**Kick-off: variable vacuum capacitor**

Builders of RF generators, induction heaters and plasma matching networks need a capacitor that they can tune under power. Air types for this voltage are too large for their cabinets. We plan 1,500 a year.

**Electrical**
- Adjustable from 15 pF or less to 450 pF or more.
- Withstands a 7.5 kV peak test. Carries 55 A RMS at 13.56 MHz.

**Tuning**
- By knob or by the customer's motor, through an insulating coupling for a 6.35 mm D-shaft, 5.8 mm over the flat.
- Full range in 35 turns or fewer, and no more than 30 pF a turn.
- Shaft torque up to 0.2 N m. The motor can deliver that much and may stall on an end stop.
- No backlash, in any mounting attitude. A setting must hold with the drive off.
- 100,000 full-range sweeps.

**Fit**
- Customers' split clamp flanges, each 12 mm wide, grip the terminals: 50.8 mm diameter at the shaft end and 79 mm at the other. Their spacing can be adjusted.
- The whole unit fits a round bay 110 mm across and 210 mm long, shaft included.
- Mass up to 1.7 kg.

**Environment**
- Outside surfaces from -40 to 100 °C, in ordinary cabinet air with some dust.
- Sealed for life, with no pump in service. Helium leak below 1e-9 cm³/s at dispatch.

**Cost**
- Factory cost of 480 euros or less at this volume.

**Shop and suppliers**
We have what a vacuum-tube works normally has: welding, presses, lathes and mills, metal spinning, grinding, furnaces, plating, pump benches and high-voltage test. Regular suppliers cover castings, forgings, glass and technical ceramics, plastics, rubber, springs, bellows, sheet metal, printed film, bearings and fasteners.

**Design reasoning**

**What the voltage and the bay demand**

I allow 15 kV/mm between polished copper faces in vacuum, so at 7.5 kV no gap may fall below 0.5 mm. The 450 pF must then come from a large facing area inside a 110 by 210 mm bay. The drive works against air pressure on whatever flexible wall lets the electrode move, and must also survive a motor stalled at 0.2 N m.

**Fifteen gaps between nested cans**

Two sets of eight concentric copper cans slide into each other without touching. The gap is 0.7 mm, or 10.7 kV/mm at test, which leaves room for error. The 15 gaps have a mean diameter of 51.9 mm, so they give 15 × 0.0278 × 51.9 / 0.7 = 31 pF per mm of overlap. An overlap of 15.5 mm gives 479 pF before the ends are counted.

Fewer cans would be cheaper. The outer eight gaps alone give 19 pF/mm and need 24 mm of overlap. The longer stroke, and a bellows to suit it, would bring the unit to about 235 mm, over the 210 mm bay.

For least capacitance the rims part by 7 mm, so the stroke is 22.5 mm. Taken as 68 mm discs 7 mm apart, the sets hold 0.00885 × 3,630 / 7 = 4.6 pF, and I estimate 7 pF of stray. Parting them by only 3 mm would give about 18 pF and miss the 15 pF target.

**A bellows that is also the return spring**

A sliding seal can't be baked out at 400 °C or hold the leak limit, so a metal bellows passes the motion. Air inside it presses the moving set toward full mesh: 0.101 MPa on a 31.7 mm mean diameter is 80 N. The bellows adds about 2.9 N/mm from its 79 mm free length. The pull is therefore 80 - 2.9 × 7.5 = 58 N at full mesh and 80 + 2.9 × 15 = 123 N when lifted. It never reverses, so there is no backlash in any attitude and no separate spring.

The bellows works between 64 and 86.5 mm, within the usual 0.8 to 1.1 of free length.

It also carries the current. Its 25 folds make a path about 315 mm long and 100 mm wide. In bare 0.12 mm stainless steel that is about 20 mΩ, or 60 W at 55 A. With 30 µm of copper on the vacuum side it is about 3 mΩ, or 9 W cold. So it is formed from 316L and copper-coated.

**Keeping the rims central**

The guide stands inside the bellows. Placed above it, its 72 mm would make the unit 261 mm long. The stem is 13.97 mm in a 14 mm bore 76 mm long overall. The can rims hang 48.5 mm below the guide, so play moves them 0.015 + 0.03 × 48.5 / 76 = 0.034 mm. The guide's outside runs 0.33 mm from the folds, where it stops them squirming sideways and takes up their heat. It backs 71% of the bellows at full mesh and nearly all of it when lifted.

The guide is phosphor bronze and the stem ground 304 stainless. They expand almost alike, so the play holds over the temperature range.

**Thirty turns between solid stops**

An M6 × 0.75 lead screw lifts a bronze nut on the stem: 22.5 / 0.75 = 30 turns, at 23 pF a turn. The bellows is stiff in torsion and keeps the stem from turning. The coarse M6 × 1 gives 31 pF a turn, and a 0.5 mm pitch takes 45 turns. Both miss.

The moving set's weight and friction in the guide can add to the 123 N, so I size the drive for 133 N. At a friction of 0.2 the thread needs 133 × 2.76 × tan(2.5° + 13°) = 102 N mm. A plain collar at 6 mm radius would add 160 N mm and exceed the limit, so the screw hangs on an 8 × 16 × 5 mm thrust ball bearing. Even well greased, at a friction of 0.1, the thread has a friction angle of 6.6° against its 2.5° lead angle, so it locks itself and a setting holds.

The nut's flange lands on the guide at one end and on a sleeve in the housing at the other. At the lower stop the can rims are still at least 1.8 mm from the opposite floors. A stalled motor on a well-greased thread makes about 200 / (2.76 × 0.16) = 450 N, or 22 MPa in the screw's core. A circlip keeps the screw from climbing out at the lower stop.

**Copper that gives, ceramic that doesn't**

Glass would soften in the brazing furnace, so the insulator is alumina, 87 mm across and 34 mm high. That is 4.5 mm of outside surface per kilovolt, against dust. Cooling from 800 °C, copper shrinks about 0.7 mm more than alumina across 79 mm. The 1.5 mm lower ring and the thin shell lip are soft enough to follow.

The upper shell is 1.2 mm thick. At 3 mm it would add about 0.24 kg and take the unit past 1.7 kg. Its shoulder slopes at 15°, so part of the air load on the neck runs along the wall.

The pump tube leaves through the skirt and needs 8 mm of free length, so that pinching it doesn't strain its braze. I sink that length into a well in the boss. Built outward, it would bring the capped tip to about 57 mm from the axis, against 55 mm allowed.

**24,000 cans a year**

Turning every can from solid copper would take much of the cost aim. They are drawn and ironed to 0.4 mm walls in 16 sizes, which asks for a 0.8 mm inside corner and a flat floor. Bores are held to ±0.1 mm and run-out to 0.12 mm. Rims are rounded to 0.15 mm.

The shell is spun, then faced and bored where it seals. Plates, ring, boss, guide, stem, nut and screw are turned. Steps on the plates and boss centre their neighbours with 0.06 mm on diameter. The insulator is pressed, fired and ground. The housing is moulded in glass-filled PBT, with its bearing seat and M45 × 1.5 thread cut afterwards. The rubber tip cover is moulded. Bearing, shim and circlip are catalogue parts.

**Two furnace runs, then the drive**

1. Braze each can set at about 1,000 °C, with filler that stays solid in the second run.
2. On the fixed set, stack ring, insulator, moving set, bellows, shell, end plate, guide, boss and pump tube in a jig. Braze at 800 °C.
3. Hold the stem up with a 4 mm cross pin. Pump, bake, leak-test, pinch off and silver-plate.
4. Fit the nut with threadlocker, remove the pin and grease the guide.
5. Build screw and bearing into the housing. Run the screw into the nut and the housing onto the end plate.
6. Condition at high voltage, then fit cover and label.

**Check against the brief**

- 450 pF: met, 479 pF from overlap alone. 15 pF: to be tested, estimated at 12 pF.
- 7.5 kV: to be tested on every unit. Can tolerances all one way leave 0.48 mm before play. I estimate under 1% fall below 0.5 mm. The test finds only those that break down, so the worst case stays open: bore and run-out limits must be tightened, and the field at the rounded rims worked out, before release.
- 55 A and -40 to 100 °C: to be tested. With the upper terminal at 100 °C, I estimate 190 °C at the hottest fold and 120 °C at the guide, close to the grease's 125 °C. If the guide proves hotter, the grease must change.
- Turns and pF a turn: met, 30 against 35 allowed and 23 against 30, slightly more in the last turn.
- 0.2 N m: to be tested cold; 0.102 N m worked for the thread.
- Stall on a stop: to be tested on the plastic housing.
- No backlash, setting held: met; the pull stays above 50 N in any attitude.
- 100,000 sweeps: to be tested, estimated at 180,000. The folds may take a slight set on the first stroke.
- Shaft and clamps: met, 6.35 mm with 5.8 mm over the flat; bands 50.8 and 79 mm, both over 12 mm wide. How hard a clamp may squeeze their soft 1.2 and 1.5 mm walls has still to be worked out.
- Bay: met, 98 mm across the tip cover and 189 mm long. Mass: met, 1.49 kg.
- Dust: to be tested at 7.5 kV across the insulator's 34 mm.
- Leak: to be tested. A leak right at the limit would raise the 0.31 litre bottle by about 0.1 mbar a year, so units are voltage-tested again after storage. Sealed for life isn't shown: it needs a tighter leak limit, worked out from the years of service, which I must ask the buyer.
- Cost: not costed; the parts and hours must be added up against 480 euros. Drawn cans, the moulded housing and catalogue bearing parts serve it.

The vacuum side can't be repaired, and the soft copper outside dents if knocked.

design.py (build123d, millimetres) builds the pieces and their assembly, and ends with product, the parts list, where each made piece names the folder of its shop programs. Its other words: bodies: what moves as one, the first standing still; joins: how the copies of a body hold; joints: a tree, each at 0 in the pose drawn; flexible: thin and springy; stops: copies that meet at the end of a range; couples: gears, screws, belts and cables; springs: their two ends; order: each copy with the way it comes from, and how far; show: about six seconds of the product at work; yearly: how many are made in a year; spec: the ratings, loads, sizes and flows of such a product; fills: oil, gas, sand, potting or vacuum in a vessel, not drawn; tolerances: datums, sizes and fits that matter, by piece.

FILE: design.py
"""Variable vacuum capacitor, 12 to 500 pF, 7.5 kV, drawn at most capacitance."""
from math import cos, radians, sin, tan

from build123d import *


# Heights above the floor
INSULATOR_Z, SHELL_Z, END_Z, HOUSING_Z, HOUSING_TOP, SHAFT_TOP = 18, 52, 112.5, 117, 176, 189
EDGE = 0.3  # chamfer on turned edges
BRAZE_GAP = 0.06  # on the diameter, off the inner piece

# Fixed terminal
BASE_T = 3.5
RIM_D, RIM_T = 80.5, 1.5
RING_D, RING_WALL = 79, 1.5  # band for the lower clamp flange
RING_BORE, RING_H = RING_D - 2 * RING_WALL, INSULATOR_Z - RIM_T

# Insulator and its label
INSULATOR_D, INSULATOR_H = 87, SHELL_Z - INSULATOR_Z
INSULATOR_WALL = 6.35
LABEL_W, LABEL_H, LABEL_T, LABEL_R = 25.4, 18, 0.1, 1

# Upper shell, the moving terminal
NECK_D = 50.8  # band for a 2 in clamp flange
SKIRT_D, SKIRT_H, LIP_D, SHELL_H = 82.5, 26, 87, END_Z - SHELL_Z
SHELL_T = 1.2
SHOULDER_SLOPE = 15
NECK_BEND, SKIRT_BEND, LIP_BEND = 10, 1.2, 2.4  # radii on the vacuum side; spinning rounds the shoulder's edge more
LIP_STOCK = 0.4  # faced off the lip for a flat seal 2 wide
SEAT_D, SEAT_L, SEAT_EDGE = 49, 5.5, 0.2  # centres the end plate, whose flange lies on the neck's faced end

# Pump tube, its boss and its cover, measured outward from the skirt
PORT_H, PORT_ANGLE, PINCH_ANGLE = 13.5, -13, 15
BOSS_D, BOSS_H, BOSS_R = 11.5, 1.6, 0.8
BOSS_SHANK_D, BOSS_SHANK_L, BOSS_BORE = 9, 10, 6.4
WELL_D, WELL_L = 7.2, 8  # the tube stands free in this well, so pinching doesn't strain its braze
SPOT_D, SPOT_DEPTH = 12, 0.4  # flat seat for the boss
TUBE_D, TUBE_WALL = 6.35, 0.8  # 1/4 in tube
PINCH_W, PINCH_T, PINCH_TAPER, PINCH_L, PINCH_EDGE = 9.5, 1.9, 4, 1, 0.4
COVER_D, COVER_W, COVER_T, COVER_L, COVER_R = 9.8, 13, 4.5, 6.2, 0.5  # its end is square to the tube

# Electrodes: cans counted from the outside, fixed and moving in turn; their 15 gaps give 500 pF half a turn before full mesh
CANS, CAN_BORE, CAN_T, CAN_BEND, GAP = 8, 68, 0.4, 0.8, 0.7  # cans to a set
CAN_RIM_R = 0.15  # no sharp edge in the field
CAN_TOLERANCE, CAN_RUNOUT = 0.1, 0.12  # of a can's bore, each way and to its centre hole: they keep the gaps even
OVERLAP, END_GAP, STROKE = 15.5, 1.8, 22.5
NEST_H = CANS * CAN_T
SPIGOT_D, SPIGOT_H = 12, NEST_H + 2  # centres each set, and stands proud of it to carry the ring of filler
FIXED_RIM = BASE_T + NEST_H + END_GAP + OVERLAP
PLATE_Z = FIXED_RIM + END_GAP + NEST_H
PLATE_D, PLATE_T, PLATE_R = 39, 3, 1  # moving plate

# Bellows: its lower cuff, at the bore, laps the moving plate's hub; its upper cuff, at the outside, laps the end plate's socket
BELLOWS_D, BELLOWS_BORE, BELLOWS_L, BELLOWS_FREE = 38, 25.4, 86.5, 79  # lengths over the cuffs
BELLOWS_PLY, BELLOWS_FOLDS, CUFF_L = 0.12, 25, 2
BELLOWS_Z = PLATE_Z + PLATE_T

# End plate, measured from the underside of its flange
END_FLANGE_T = HOUSING_Z - END_Z
END_T, PILOT_L, PILOT_BORE = 16.5, SEAT_L - 0.5, 45
SOCKET_D, SOCKET_TOP = BELLOWS_D + BRAZE_GAP, BELLOWS_Z + BELLOWS_L - END_Z
FUNNEL_H = (PILOT_BORE - SOCKET_D) / 2  # leads the cuff into its socket
STEP_D, STEP_PITCH, STEP_RELIEF = 45, 1.5, (42.8, 2.5)  # M45 x 1.5 for the housing
VENT_D, VENT_CIRCLE, RECESS_D, RECESS_TOP = 2, 32, 35, SOCKET_TOP + 1  # the inside of the bellows breathes
END_TOP = END_Z + END_T

# Guide, stem and nut
GUIDE_D = BELLOWS_BORE - 0.6  # close under the folds: it keeps them from squirming and takes their heat
GUIDE_BORE, GUIDE_L, GUIDE_FLANGE_D, GUIDE_FLANGE_T, GUIDE_NOSE_R = 14, 72, 29, 4, 2
LAND_L, CHAMBER_D, CHAMBER_RAMP = 12, 14.6, 1  # the stem runs on a land at each end, with grease between them
NUT_Z = END_TOP + GUIDE_FLANGE_T
STEM_D, STEM_Z = GUIDE_BORE - 0.03, BELLOWS_Z + CUFF_L
STEM_L, STEM_SPIGOT_L = NUT_Z - STEM_Z, CUFF_L + PLATE_T + SPIGOT_H
STEM_HOLE_L, STEM_TAP_L = 40, 12
KEEPER_D, KEEPER_H = 4, STEM_L - 15  # cross hole for the pin that holds the stem while it has no nut
NUT_FLANGE_D, NUT_FLANGE_T, NUT_FLATS = 21, 3, 19
NUT_D, NUT_PITCH, NUT_L, NUT_RELIEF = 10, 1, 10, (8.6, 2)  # M10 x 1

# Housing
HOUSING_H, HOUSING_DRAFT = HOUSING_TOP - HOUSING_Z, 1.5
DOME_START, DOME_R, CROWN_R = 41.5, 22, 8
HOUSING_WALL, HOUSING_THREAD_L = 3.6, 13
POCKET_D, POCKET_H, POCKET_DRAFT, POCKET_WALL, ROOT_R = 16.1, 7, 1, 2.6, 1.2
SHAFT_HOLE_D, SLEEVE_BORE = 8.2, 17
STOP_H = NUT_Z + NUT_FLANGE_T + STROKE - HOUSING_Z  # a sleeve under the bearing seat stops the nut at least capacitance

# Thrust ball bearing F8-16M, shim DIN 988 and circlip DIN 471
BEARING_BORE, BEARING_D, BEARING_H, BEARING_PLAY, BALL_D, BALLS = 8, 16, 5, 0.2, 2.4, 10
BEARING_Z = HOUSING_TOP - POCKET_H
SHIM_D, SHIM_T, END_PLAY = 14, 0.5, 0.3
CLIP_T, CLIP_BACK, CLIP_LUG, CLIP_GAP, CLIP_HOLE, CLIP_GROOVE = 0.8, 1.5, (2.4, 3.2), 1.8, 1.2, (7.6, 0.9)
SHIM_Z = BEARING_Z - HOUSING_WALL - END_PLAY - SHIM_T
CLIP_Z = SHIM_Z - CLIP_T

# Lead screw, measured from the underside of its collar
SCREW_Z = BEARING_Z + BEARING_H
SHAFT_D, SHAFT_L = 6.35, SHAFT_TOP - SCREW_Z  # 1/4 in D shaft for a knob or coupling
FLAT_DEPTH, FLAT_L, FLAT_ANGLE = 0.55, 9.5, 30
COLLAR_D, COLLAR_T = 15, HOUSING_TOP - SCREW_Z
JOURNAL_D, JOURNAL_L = BEARING_BORE - 0.02, 12
SCREW_D, PITCH, SCREW_L, THREAD_L = 6, 0.75, 55, 41  # M6 x 0.75
TRAVEL = 360 * STROKE / PITCH  # 30 turns

UP = (Align.CENTER, Align.CENTER, Align.MIN)
DOWN = (Align.CENTER, Align.CENTER, Align.MAX)


def rims(part, *places):
    """The round edges at these (diameter, height) places."""
    return [e for e in part.edges().filter_by(GeomType.CIRCLE) for d, z in places
            if abs(2 * e.radius - d) < 1e-3 and abs(e.arc_center.Z - z) < 1e-3]


def ring(outside, bore, height, z=0):
    with BuildPart() as part:
        with Locations((0, 0, z)):
            Cylinder(outside / 2, height, align=UP)
            Hole(bore / 2)
    return part.part


def make_base_plate():
    step, spigot = RING_BORE - BRAZE_GAP, SPIGOT_D - BRAZE_GAP
    with BuildPart() as plate:
        Cylinder(RIM_D / 2, RIM_T, align=UP)
        Cylinder(step / 2, BASE_T, align=UP)
        Cylinder(spigot / 2, BASE_T + SPIGOT_H, align=UP)
        chamfer(rims(plate, (RIM_D, 0), (RIM_D, RIM_T), (step, BASE_T), (spigot, BASE_T + SPIGOT_H)), EDGE)
    return plate.part


def make_lower_ring():
    return ring(RING_D, RING_BORE, RING_H)


def make_insulator(stock=0):
    with BuildPart() as insulator:
        add(ring(INSULATOR_D, INSULATOR_D - 2 * INSULATOR_WALL, INSULATOR_H + 2 * stock, -stock))
        chamfer(insulator.edges().filter_by(GeomType.CIRCLE), EDGE + stock)
    return insulator.part


def make_label():
    with BuildPart() as label:
        add(ring(INSULATOR_D + 2 * LABEL_T, INSULATOR_D, 2 * LABEL_H, -LABEL_H))
        with BuildSketch(Plane.XZ):
            RectangleRounded(LABEL_W, LABEL_H, LABEL_R)
        extrude(amount=INSULATOR_D, mode=Mode.INTERSECT)
    return label.part


def shell_inside(top=SHELL_H):
    """The vacuum side of the upper shell as radius and height, from neck to lip."""
    neck, skirt = NECK_D / 2 - SHELL_T, SKIRT_D / 2 - SHELL_T
    root = SKIRT_H + (skirt - neck) * tan(radians(SHOULDER_SLOPE))
    with BuildLine() as line:
        FilletPolyline((neck, top), (neck, root), (skirt, SKIRT_H), (skirt, -LIP_STOCK), (LIP_D / 2, -LIP_STOCK), radius=(NECK_BEND, SKIRT_BEND, LIP_BEND))
    return line.wire()


PORT = Location(Plane.YZ.offset(SKIRT_D / 2 - SPOT_DEPTH)) * Pos(Y=PORT_H)  # on the shell, z outward


def make_upper_shell():
    with BuildPart() as shell:
        with BuildSketch(Plane.XZ):
            with BuildLine():
                add(shell_inside())
                offset(amount=SHELL_T, side=Side.LEFT, kind=Kind.ARC)
            make_face()
        revolve()
        split(bisect_by=Plane.XY)
        with Locations((0, 0, SHELL_H)):
            Hole(SEAT_D / 2, SEAT_L)
        chamfer(rims(shell, (SEAT_D, SHELL_H)), SEAT_EDGE)
        with Locations(PORT):
            Cylinder(SPOT_D / 2, 2 * SPOT_DEPTH, align=UP, mode=Mode.SUBTRACT)
            Hole(BOSS_SHANK_D / 2, BOSS_SHANK_L)
    return shell.part


def make_tube_boss():
    shank = BOSS_SHANK_D - BRAZE_GAP
    with BuildPart() as boss:
        Cylinder(BOSS_D / 2, BOSS_H, align=UP)
        fillet(rims(boss, (BOSS_D, BOSS_H)), BOSS_R)
        Cylinder(shank / 2, BOSS_SHANK_L, align=DOWN)
        with Locations((0, 0, BOSS_H)):
            CounterBoreHole(BOSS_BORE / 2, WELL_D / 2, WELL_L)
        chamfer(rims(boss, (shank, -BOSS_SHANK_L)), EDGE)
    return boss.part


def pinch():
    """The outside of the pump tube beyond the boss."""
    with BuildPart() as tip:
        with BuildSketch():
            Circle(TUBE_D / 2)
        with BuildSketch(Plane.XY.offset(PINCH_TAPER)):
            Ellipse(PINCH_W / 2, PINCH_T / 2)
        with BuildSketch(Plane.XY.offset(PINCH_TAPER + PINCH_L)):
            Ellipse(PINCH_W / 2, PINCH_EDGE / 2)
        loft(ruled=True)
    return tip.part


def make_pump_tube():
    """Pinched shut in a cold weld after pumping."""
    bore, straight = TUBE_D - 2 * TUBE_WALL, BOSS_H + BOSS_SHANK_L
    with BuildPart() as tube:
        add(pinch())
        with BuildSketch():
            Circle(bore / 2)
        with BuildSketch(Plane.XY.offset(PINCH_TAPER)):
            Ellipse(PINCH_W / 2 - TUBE_WALL, PINCH_T / 2 - TUBE_WALL)
        loft(mode=Mode.SUBTRACT)
        add(ring(TUBE_D, bore, straight, -straight))
    return tube.part


def make_tip_cover():
    """Stretches over the pinch and guards its edge."""
    with BuildPart() as cover:
        with BuildSketch():
            Circle(COVER_D / 2)
        with BuildSketch(Plane.XY.offset(COVER_L)):
            Ellipse(COVER_W / 2, COVER_T / 2)
        loft()
        fillet(cover.faces().sort_by(Axis.Z)[-1].edges(), COVER_R)
        add(pinch(), mode=Mode.SUBTRACT)
    return cover.part


def can_size(number, moving):
    """Bore and inside depth of a can; number 1 is the outermost of its set. The rims of a set lie level."""
    return CAN_BORE - 2 * (CAN_T + GAP) * (2 * (number - 1) + moving), FIXED_RIM - BASE_T - number * CAN_T


def can(bore, depth):
    with BuildPart() as cup:
        with Locations((0, 0, -CAN_T)):
            Cylinder(bore / 2 + CAN_T, depth + CAN_T, align=UP)
        fillet(cup.edges().sort_by(Axis.Z)[0], CAN_BEND + CAN_T)
        offset(amount=-CAN_T, openings=cup.faces().sort_by(Axis.Z)[-1])
        fillet(cup.edges().group_by(Axis.Z)[-1], CAN_RIM_R)
        Hole(SPIGOT_D / 2)
    return cup.part


def make_fixed_can(number):
    return can(*can_size(number, moving=False))


def make_moving_can(number):
    return can(*can_size(number, moving=True))


def make_moving_plate():
    hub, top = BELLOWS_BORE - BRAZE_GAP, PLATE_T + CUFF_L
    with BuildPart() as plate:
        Cylinder(PLATE_D / 2, PLATE_T, align=UP)
        fillet(plate.edges().filter_by(GeomType.CIRCLE), PLATE_R)  # no sharp edge in the field
        Cylinder(hub / 2, top, align=UP)
        Hole(SPIGOT_D / 2)
        chamfer(rims(plate, (hub, top), (SPIGOT_D, top)), EDGE)
    return plate.part


def make_bellows():
    return ring(BELLOWS_D, BELLOWS_BORE, BELLOWS_L)  # the room that its folds and cuffs take


def make_end_plate():
    pilot = SEAT_D - BRAZE_GAP
    with BuildPart() as plate:
        Cylinder(STEP_D / 2, END_T, align=UP)
        add(ring(STEP_D, *STEP_RELIEF, END_FLANGE_T), mode=Mode.SUBTRACT)
        Cylinder(NECK_D / 2, END_FLANGE_T, align=UP)
        Cylinder(pilot / 2, PILOT_L, align=DOWN)
        Hole(GUIDE_D / 2)
        Hole(RECESS_D / 2, RECESS_TOP)
        Hole(SOCKET_D / 2, SOCKET_TOP)
        with Locations((0, 0, SOCKET_TOP - CUFF_L - FUNNEL_H)):
            Cone(PILOT_BORE / 2, SOCKET_D / 2, FUNNEL_H, align=UP, mode=Mode.SUBTRACT)
            Cylinder(PILOT_BORE / 2, END_T, align=DOWN, mode=Mode.SUBTRACT)
        chamfer(rims(plate, (pilot, -PILOT_L), (NECK_D, END_FLANGE_T), (GUIDE_D, END_T)), EDGE)
        chamfer(rims(plate, (STEP_D, END_T)), lead_in(STEP_PITCH))
        with PolarLocations(VENT_CIRCLE / 2, 2):
            Hole(VENT_D / 2)
    return plate.part


def lead_in(pitch):
    """The chamfer that starts a thread."""
    return round(0.7 * pitch, 1)


def make_guide():
    outside = GUIDE_D - BRAZE_GAP
    low, high = LAND_L - GUIDE_L, GUIDE_FLANGE_T - LAND_L
    with BuildPart() as guide:
        Cylinder(GUIDE_FLANGE_D / 2, GUIDE_FLANGE_T, align=UP)
        Cylinder(outside / 2, GUIDE_L, align=DOWN)
        Hole(GUIDE_BORE / 2)
        with BuildSketch(Plane.XZ):
            Polygon((GUIDE_BORE / 2, low), (CHAMBER_D / 2, low + CHAMBER_RAMP), (CHAMBER_D / 2, high - CHAMBER_RAMP), (GUIDE_BORE / 2, high), align=None)
        revolve(mode=Mode.SUBTRACT)
        fillet(rims(guide, (outside, -GUIDE_L)), GUIDE_NOSE_R)
        chamfer(rims(guide, (GUIDE_BORE, -GUIDE_L), (GUIDE_FLANGE_D, GUIDE_FLANGE_T), (GUIDE_BORE, GUIDE_FLANGE_T)), EDGE)
    return guide.part


def make_stem():
    spigot = SPIGOT_D - BRAZE_GAP
    with BuildPart() as stem:
        Cylinder(STEM_D / 2, STEM_L, align=UP)
        Cylinder(spigot / 2, STEM_SPIGOT_L, align=DOWN)
        chamfer(rims(stem, (STEM_D, STEM_L), (spigot, -STEM_SPIGOT_L)), EDGE)
        with Locations((0, 0, STEM_L)):
            CounterBoreHole((NUT_D - NUT_PITCH) / 2, NUT_D / 2, STEM_TAP_L, STEM_HOLE_L)  # the nut's thread, then room for the screw
        with Locations(Plane.YZ.shift_origin((0, 0, KEEPER_H))):
            Hole(KEEPER_D / 2)
    return stem.part


def make_drive_nut():
    with BuildPart() as nut:
        Cylinder(NUT_D / 2, NUT_L, align=DOWN)
        add(ring(NUT_D, *NUT_RELIEF, -NUT_RELIEF[1]), mode=Mode.SUBTRACT)
        Cylinder(NUT_FLANGE_D / 2, NUT_FLANGE_T, align=UP)
        chamfer(rims(nut, (NUT_FLANGE_D, 0), (NUT_FLANGE_D, NUT_FLANGE_T)), EDGE)
        chamfer(rims(nut, (NUT_D, -NUT_L)), lead_in(NUT_PITCH))
        Box(NUT_FLANGE_D + 1, NUT_FLATS, 3 * NUT_L, mode=Mode.INTERSECT)  # flats for a spanner
        Hole(SCREW_D / 2)
    return nut.part


def dome(inset):
    """The housing's outer form, or the same a wall further in."""
    draft = radians(HOUSING_DRAFT)
    centre = Vector(NECK_D / 2 - DOME_START * tan(draft) - DOME_R * cos(draft), DOME_START - DOME_R * sin(draft))
    with BuildPart() as body:
        with BuildSketch(Plane.XZ) as half:
            with BuildLine():
                arc = CenterArc(centre, DOME_R - inset, HOUSING_DRAFT, 90 - HOUSING_DRAFT)
                Polyline(arc @ 1, (0, (arc @ 1).Y), (0, 0), (NECK_D / 2 - inset / cos(draft), 0), arc @ 0)
            make_face()
            Rectangle(NECK_D, HOUSING_H - inset, align=Align.MIN, mode=Mode.INTERSECT)
            fillet(half.vertices().group_by(Axis.Y)[-1].sort_by(Axis.X)[-1], CROWN_R - inset)
        revolve()
    return body.part


def housing_blank():
    with BuildPart() as housing:
        add(dome(0))
        add(dome(HOUSING_WALL), mode=Mode.SUBTRACT)
        with BuildSketch(Plane.XY.offset(STOP_H)):
            Circle(POCKET_D / 2 + POCKET_WALL)
        extrude(amount=HOUSING_H - HOUSING_WALL / 2 - STOP_H, taper=-POCKET_DRAFT)
        fillet(housing.edges(Select.NEW), ROOT_R)
        with BuildSketch(Plane.XY.offset(STOP_H)):
            Circle(SLEEVE_BORE / 2)
        extrude(amount=HOUSING_H - POCKET_H - HOUSING_WALL - STOP_H, taper=POCKET_DRAFT, mode=Mode.SUBTRACT)
        fillet(housing.edges(Select.LAST).sort_by(Axis.Z)[-1], ROOT_R)
    return housing.part


def make_housing():
    with BuildPart() as housing:
        add(housing_blank())
        with Locations((0, 0, HOUSING_H)):
            CounterBoreHole(SHAFT_HOLE_D / 2, POCKET_D / 2, POCKET_H)  # seat of the thrust bearing
        Hole((STEP_D - STEP_PITCH) / 2, HOUSING_THREAD_L + STEP_PITCH)
        Hole(STEP_D / 2, HOUSING_THREAD_L)
    return housing.part


def make_lead_screw():
    with BuildPart() as screw:
        Cylinder(COLLAR_D / 2, COLLAR_T, align=UP)
        Cylinder(SHAFT_D / 2, SHAFT_L, align=UP)
        Cylinder(JOURNAL_D / 2, JOURNAL_L, align=DOWN)
        Cylinder(SCREW_D / 2, SCREW_L, align=DOWN)
        chamfer(rims(screw, (SHAFT_D, SHAFT_L), (COLLAR_D, COLLAR_T), (JOURNAL_D, -JOURNAL_L)), EDGE)
        chamfer(rims(screw, (SCREW_D, -SCREW_L)), lead_in(PITCH))
        add(ring(JOURNAL_D, *CLIP_GROOVE, CLIP_Z - SCREW_Z), mode=Mode.SUBTRACT)
        with Locations((0, FLAT_DEPTH - SHAFT_D, SHAFT_L)):
            Box(SHAFT_D, SHAFT_D, FLAT_L, align=DOWN, mode=Mode.SUBTRACT)
    return screw.part


def race(outside, bore):
    with BuildPart() as washer:
        add(ring(outside, bore, (BEARING_H - 0.55 * BALL_D) / 2))
        chamfer(washer.edges().group_by(Axis.Z)[0], EDGE)
        with Locations((0, 0, BEARING_H / 2)):
            Torus((BEARING_BORE + BEARING_D) / 4, BALL_D / 2 + 0.01, mode=Mode.SUBTRACT)
    return washer.part


def make_lower_race():
    return race(BEARING_D, BEARING_BORE + BEARING_PLAY)


def make_upper_race():
    return race(BEARING_D - BEARING_PLAY, BEARING_BORE)


def make_ball_cage():
    track = (BEARING_BORE + BEARING_D) / 4
    with BuildPart() as cage:
        Cylinder(track + 0.6 * BALL_D, 0.35 * BALL_D)
        Hole(track - 0.6 * BALL_D)
        with PolarLocations(track, BALLS):
            Sphere(BALL_D / 2)
    return cage.part


def make_shim():
    return ring(SHIM_D, BEARING_BORE, SHIM_T)


def make_circlip():
    seat, (lug_w, lug_h) = CLIP_GROOVE[0] / 2, CLIP_LUG
    with BuildPart() as clip:
        with BuildSketch():
            with Locations((0, 0.2 * CLIP_BACK)):
                Circle(seat + 0.8 * CLIP_BACK)
            with Locations((0, -seat - lug_h / 2)), GridLocations(CLIP_GAP + lug_w, 0, 2, 1):
                Rectangle(lug_w, 2 * lug_h)
                Circle(CLIP_HOLE / 2, mode=Mode.SUBTRACT)
            Circle(seat + lug_h, mode=Mode.INTERSECT)
            Circle(seat, mode=Mode.SUBTRACT)
            Rectangle(CLIP_GAP, seat + lug_h, align=(Align.CENTER, Align.MAX), mode=Mode.SUBTRACT)
        extrude(amount=CLIP_T)
    return clip.part


def fixed_at(number):
    return Location((0, 0, BASE_T + number * CAN_T))


def moving_at(number):
    return Location((0, 0, PLATE_Z - number * CAN_T), (180, 0, 0))


SHELL_AT = Location((0, 0, SHELL_Z), PORT_ANGLE)
BOSS_AT = SHELL_AT * PORT
PINCH_AT = BOSS_AT * Location((0, 0, BOSS_H), PINCH_ANGLE)

if __name__ == "__main__":
    assembly = Compound(children=[
        Location((0, 0, 0)) * make_base_plate(),  # Base plate-1
        Location((0, 0, RIM_T)) * make_lower_ring(),  # Lower ring-1
        Location((0, 0, INSULATOR_Z)) * make_insulator(),  # Insulator-1
        Location((0, 0, INSULATOR_Z + INSULATOR_H / 2)) * make_label(),  # Label-1
        SHELL_AT * make_upper_shell(),  # Upper shell-1
        BOSS_AT * make_tube_boss(),  # Tube boss-1
        PINCH_AT * make_pump_tube(),  # Pump tube-1
        PINCH_AT * make_tip_cover(),  # Tip cover-1
        fixed_at(1) * make_fixed_can(1),  # Fixed can 1-1
        fixed_at(2) * make_fixed_can(2),  # Fixed can 2-1
        fixed_at(3) * make_fixed_can(3),  # Fixed can 3-1
        fixed_at(4) * make_fixed_can(4),  # Fixed can 4-1
        fixed_at(5) * make_fixed_can(5),  # Fixed can 5-1
        fixed_at(6) * make_fixed_can(6),  # Fixed can 6-1
        fixed_at(7) * make_fixed_can(7),  # Fixed can 7-1
        fixed_at(8) * make_fixed_can(8),  # Fixed can 8-1
        moving_at(1) * make_moving_can(1),  # Moving can 1-1
        moving_at(2) * make_moving_can(2),  # Moving can 2-1
        moving_at(3) * make_moving_can(3),  # Moving can 3-1
        moving_at(4) * make_moving_can(4),  # Moving can 4-1
        moving_at(5) * make_moving_can(5),  # Moving can 5-1
        moving_at(6) * make_moving_can(6),  # Moving can 6-1
        moving_at(7) * make_moving_can(7),  # Moving can 7-1
        moving_at(8) * make_moving_can(8),  # Moving can 8-1
        Location((0, 0, PLATE_Z)) * make_moving_plate(),  # Moving plate-1
        Location((0, 0, BELLOWS_Z)) * make_bellows(),  # Bellows-1
        Location((0, 0, STEM_Z)) * make_stem(),  # Stem-1
        Location((0, 0, END_Z)) * make_end_plate(),  # End plate-1
        Location((0, 0, END_TOP)) * make_guide(),  # Guide-1
        Location((0, 0, NUT_Z)) * make_drive_nut(),  # Drive nut-1
        Location((0, 0, HOUSING_Z)) * make_housing(),  # Housing-1
        Location((0, 0, BEARING_Z)) * make_lower_race(),  # Lower race-1
        Location((0, 0, BEARING_Z + BEARING_H / 2)) * make_ball_cage(),  # Ball cage-1
        Location((0, 0, SCREW_Z), (180, 0, 0)) * make_upper_race(),  # Upper race-1
        Location((0, 0, SCREW_Z), FLAT_ANGLE) * make_lead_screw(),  # Lead screw-1
        Location((0, 0, SHIM_Z)) * make_shim(),  # Shim-1
        Location((0, 0, CLIP_Z)) * make_circlip(),  # Circlip-1
    ])

FIXED = [f"Fixed can {n + 1}-1" for n in range(CANS)]
MOVING = [f"Moving can {n + 1}-1" for n in range(CANS)]
ABOVE, BELOW = [0, 0, 1], [0, 0, -1]
OUTWARD = [cos(radians(PORT_ANGLE)), sin(radians(PORT_ANGLE)), 0]
COPPER, SILVER = "copper OFHC", "silver"
BEARING = {"bought": "thrust ball bearing F8-16M, 8 x 16 x 5", "material": "bearing steel 100Cr6", "finish": "ground steel", "grams": 1.3}


def made(name, material, finish, **more):
    return {name: {"folder": name.lower().replace(" ", "_"), "material": material, "finish": finish, **more}}


def thread(male, d, pitch, start, end):
    return {"male": male, "d": d, "pitch": pitch, "from": [0, 0, start], "to": [0, 0, end]}


def can_limits(number, moving):
    bore, depth = can_size(number, moving)
    return {"datums": [[SPIGOT_D, 0, -CAN_T], [SPIGOT_D / 2, 0, -CAN_T / 2]],
            "features": [{"at": [bore / 2, 0, depth / 2], "size": [-CAN_TOLERANCE, CAN_TOLERANCE], "position": CAN_RUNOUT}]}


def put(copies, way, travel):
    return [{"put": [copy], "from": way, "travel": travel} for copy in copies]


def brazed(*chain):
    return [[a, b, "braze"] for a, b in zip(chain, chain[1:])]


product = {
    "name": "Variable vacuum capacitor",
    "yearly": 1500,
    "pieces": {
        **made("Base plate", COPPER, SILVER),
        **made("Lower ring", COPPER, SILVER),
        **made("Insulator", "ceramic Al2O3", "#eceef6 glazed ceramic"),
        **made("Label", "polyester film", "white plastic"),
        **made("Upper shell", COPPER, SILVER),
        **made("Tube boss", COPPER, SILVER),
        **made("Pump tube", COPPER, "copper", set=True),  # its covered tip takes silver with the bottle
        **{name: piece for copy in FIXED + MOVING for name, piece in made(copy[:-2], COPPER, "copper").items()},
        **made("Moving plate", COPPER, "copper"),
        **made("Bellows", "stainless steel 316L", "copper"),
        **made("Stem", "stainless steel 304", "stainless steel", threads=[thread(False, NUT_D, NUT_PITCH, STEM_L, STEM_L - STEM_TAP_L)]),
        **made("End plate", COPPER, SILVER, threads=[thread(True, STEP_D, STEP_PITCH, END_T, END_FLANGE_T + STEP_RELIEF[1])]),
        **made("Guide", "phosphor bronze", "bronze"),
        **made("Drive nut", "bronze CuAl10", "bronze", threads=[thread(True, NUT_D, NUT_PITCH, -NUT_RELIEF[1], -NUT_L), thread(False, SCREW_D, PITCH, NUT_FLANGE_T, -NUT_L)]),
        **made("Housing", "PBT-GF30", "#0c4fb4 gloss plastic", threads=[thread(False, STEP_D, STEP_PITCH, 0, HOUSING_THREAD_L)]),
        **made("Lead screw", "stainless steel 303", "stainless steel", threads=[thread(True, SCREW_D, PITCH, THREAD_L - SCREW_L, -SCREW_L)]),
        **made("Tip cover", "rubber EPDM", "#e9ebdf rubber"),
        "Lower race": BEARING,
        "Ball cage": BEARING,
        "Upper race": BEARING,
        "Shim": {"bought": "shim ring 8 x 14 x 0.5, steel, DIN 988", "material": "steel strip, cold rolled", "finish": "steel", "grams": 0.4},
        "Circlip": {"bought": "shaft circlip DIN 471 8 x 0.8, groove 7.6 x 0.9", "material": "spring steel", "finish": "blackened spring steel", "grams": 0.2, "flexible": True},
    },
    "tolerances": {copy[:-2]: can_limits(number, copy in MOVING) for cans in (FIXED, MOVING) for number, copy in enumerate(cans, 1)},
    "bodies": {
        "envelope": ["Base plate-1"],
        "electrode": ["Stem-1", "Moving plate-1", *MOVING, "Drive nut-1"],
        "shaft": ["Lead screw-1", "Upper race-1", "Shim-1", "Circlip-1"],
    },
    "joins": [
        # First furnace run, rims up, at 1000 C: copper-germanium wire on each spigot runs outward between the floors, and stays solid to 880 C
        *brazed("Base plate-1", *FIXED),
        *brazed("Stem-1", "Moving plate-1", *MOVING),
        # Second furnace run, at 800 C: silver-copper wire
        *brazed("Base plate-1", "Lower ring-1", "Insulator-1", "Upper shell-1", "End plate-1", "Bellows-1"),  # the lower cuff is brazed on the moving plate's hub in the same run, across two bodies
        *brazed("Upper shell-1", "Tube boss-1", "Pump tube-1"),
        *brazed("End plate-1", "Guide-1"),
        ["Drive nut-1", "Stem-1", "glue"],  # screwed tight on the stem's end, with threadlocker
        ["Tip cover-1", "Pump tube-1", "glue"],
        ["Label-1", "Insulator-1", "glue"],
    ],
    "joints": [
        {"name": "tune", "type": "hinge", "on": "envelope", "moves": "shaft", "at": [0, 0, BEARING_Z], "axis": BELOW, "range": [0, TRAVEL]},
        {"name": "lift", "type": "slide", "on": "envelope", "moves": "electrode", "at": [0, 0, END_Z], "axis": ABOVE, "range": [0, STROKE]},
    ],
    "couples": [{"follows": "lift", "drive": "tune", "ratio": PITCH / 360, "between": ["Drive nut-1", "Lead screw-1"]}],  # clockwise draws the cans apart
    "stops": [
        {"joint": "lift", "at": 0, "between": ["Drive nut-1", "Guide-1"]},
        {"joint": "lift", "at": STROKE, "between": ["Drive nut-1", "Housing-1"]},
    ],
    # The bellows, stiff in torsion, keeps stem and nut from turning.
    "springs": [{"copy": "Bellows-1", "from": ["envelope", [0, 0, END_Z]], "to": ["electrode", [0, 0, BELLOWS_Z]]}],
    "fills": [{"in": "Base plate-1", "of": "vacuum", "litres": 0.31}],
    "order": [
        {"group": "fixed set", "steps": [{"put": ["Base plate-1"]}, *put(FIXED, ABOVE, 30)]},
        {"group": "moving set", "steps": [{"put": ["Stem-1"]}, *put(["Moving plate-1", *MOVING], BELOW, 30)]},
        # A furnace jig centres insulator, neck and stem on the base's rim and holds the bellows at its free length, not at full mesh
        {"group": "bottle", "steps": [
            {"put": ["@fixed set"]},
            *put(["Lower ring-1", "Insulator-1", "@moving set"], ABOVE, 50),
            *put(["Bellows-1", "Upper shell-1", "End plate-1", "Guide-1"], ABOVE, 105),
            *put(["Tube boss-1", "Pump tube-1"], OUTWARD, 15),
        ]},
        # From pump-down, through bake, pinch and plating, until the nut is tight, a pin through the stem lies on the guide and keeps the cans out of mesh
        {"put": ["@bottle"]},
        *put(["Drive nut-1"], ABOVE, 15),  # then grease is pressed through the nut and the stem's cross hole into the guide
        {"group": "drive", "steps": [
            {"put": ["Housing-1"]},
            {"put": ["Lower race-1", "Ball cage-1", "Upper race-1"], "from": ABOVE, "travel": 15},
            *put(["Lead screw-1"], ABOVE, 65),
            *put(["Shim-1", "Circlip-1"], BELOW, 55),
        ]},
        *put(["@drive"], ABOVE, 50),  # two screwing moves, lead screw into nut and housing onto end plate
        *put(["Tip cover-1"], OUTWARD, 15),
        *put(["Label-1"], [0, -1, 0], 10),
    ],
    "show": [{"move": {"tune": TRAVEL}, "seconds": 3}, {"move": {"tune": 0}, "seconds": 3}],
    "spec": {
        "size": [None, INSULATOR_D, SHAFT_TOP], "grams": 1490,
        "picofarads": [12, 500], "volts": 7500, "amps": 65, "range_c": [-55, 125],  # peak test volts (4500 working), RMS amps
        "vacuum": ["Base plate-1", "Lower ring-1", "Insulator-1", "Upper shell-1", "End plate-1", "Bellows-1", "Moving plate-1", "Stem-1", "Tube boss-1", "Pump tube-1", *FIXED, *MOVING],
        "mbar": 1e-7, "bake_c": 400,  # baked dry, with nitrogen in the bellows, before the nut is fitted
        "lubricant": "PFPE grease for -55 to 125 C on thread, guide and thrust bearing",
        "mates": [["Lead screw-1", "D shaft 6.35"], ["Upper shell-1", "clamp band 50.8"], ["Lower ring-1", "clamp band 79"]],
        "work": [{"drive": "tune", "by": "motor", "out": "lift", "travel": STROKE, "newtons": 133, "rated": 200}],  # the motor belongs to the host equipment
        "loads": [{"joint": "lift", "newtons": 133}, {"joint": "tune", "newton_metres": 0.2}],
    },
}
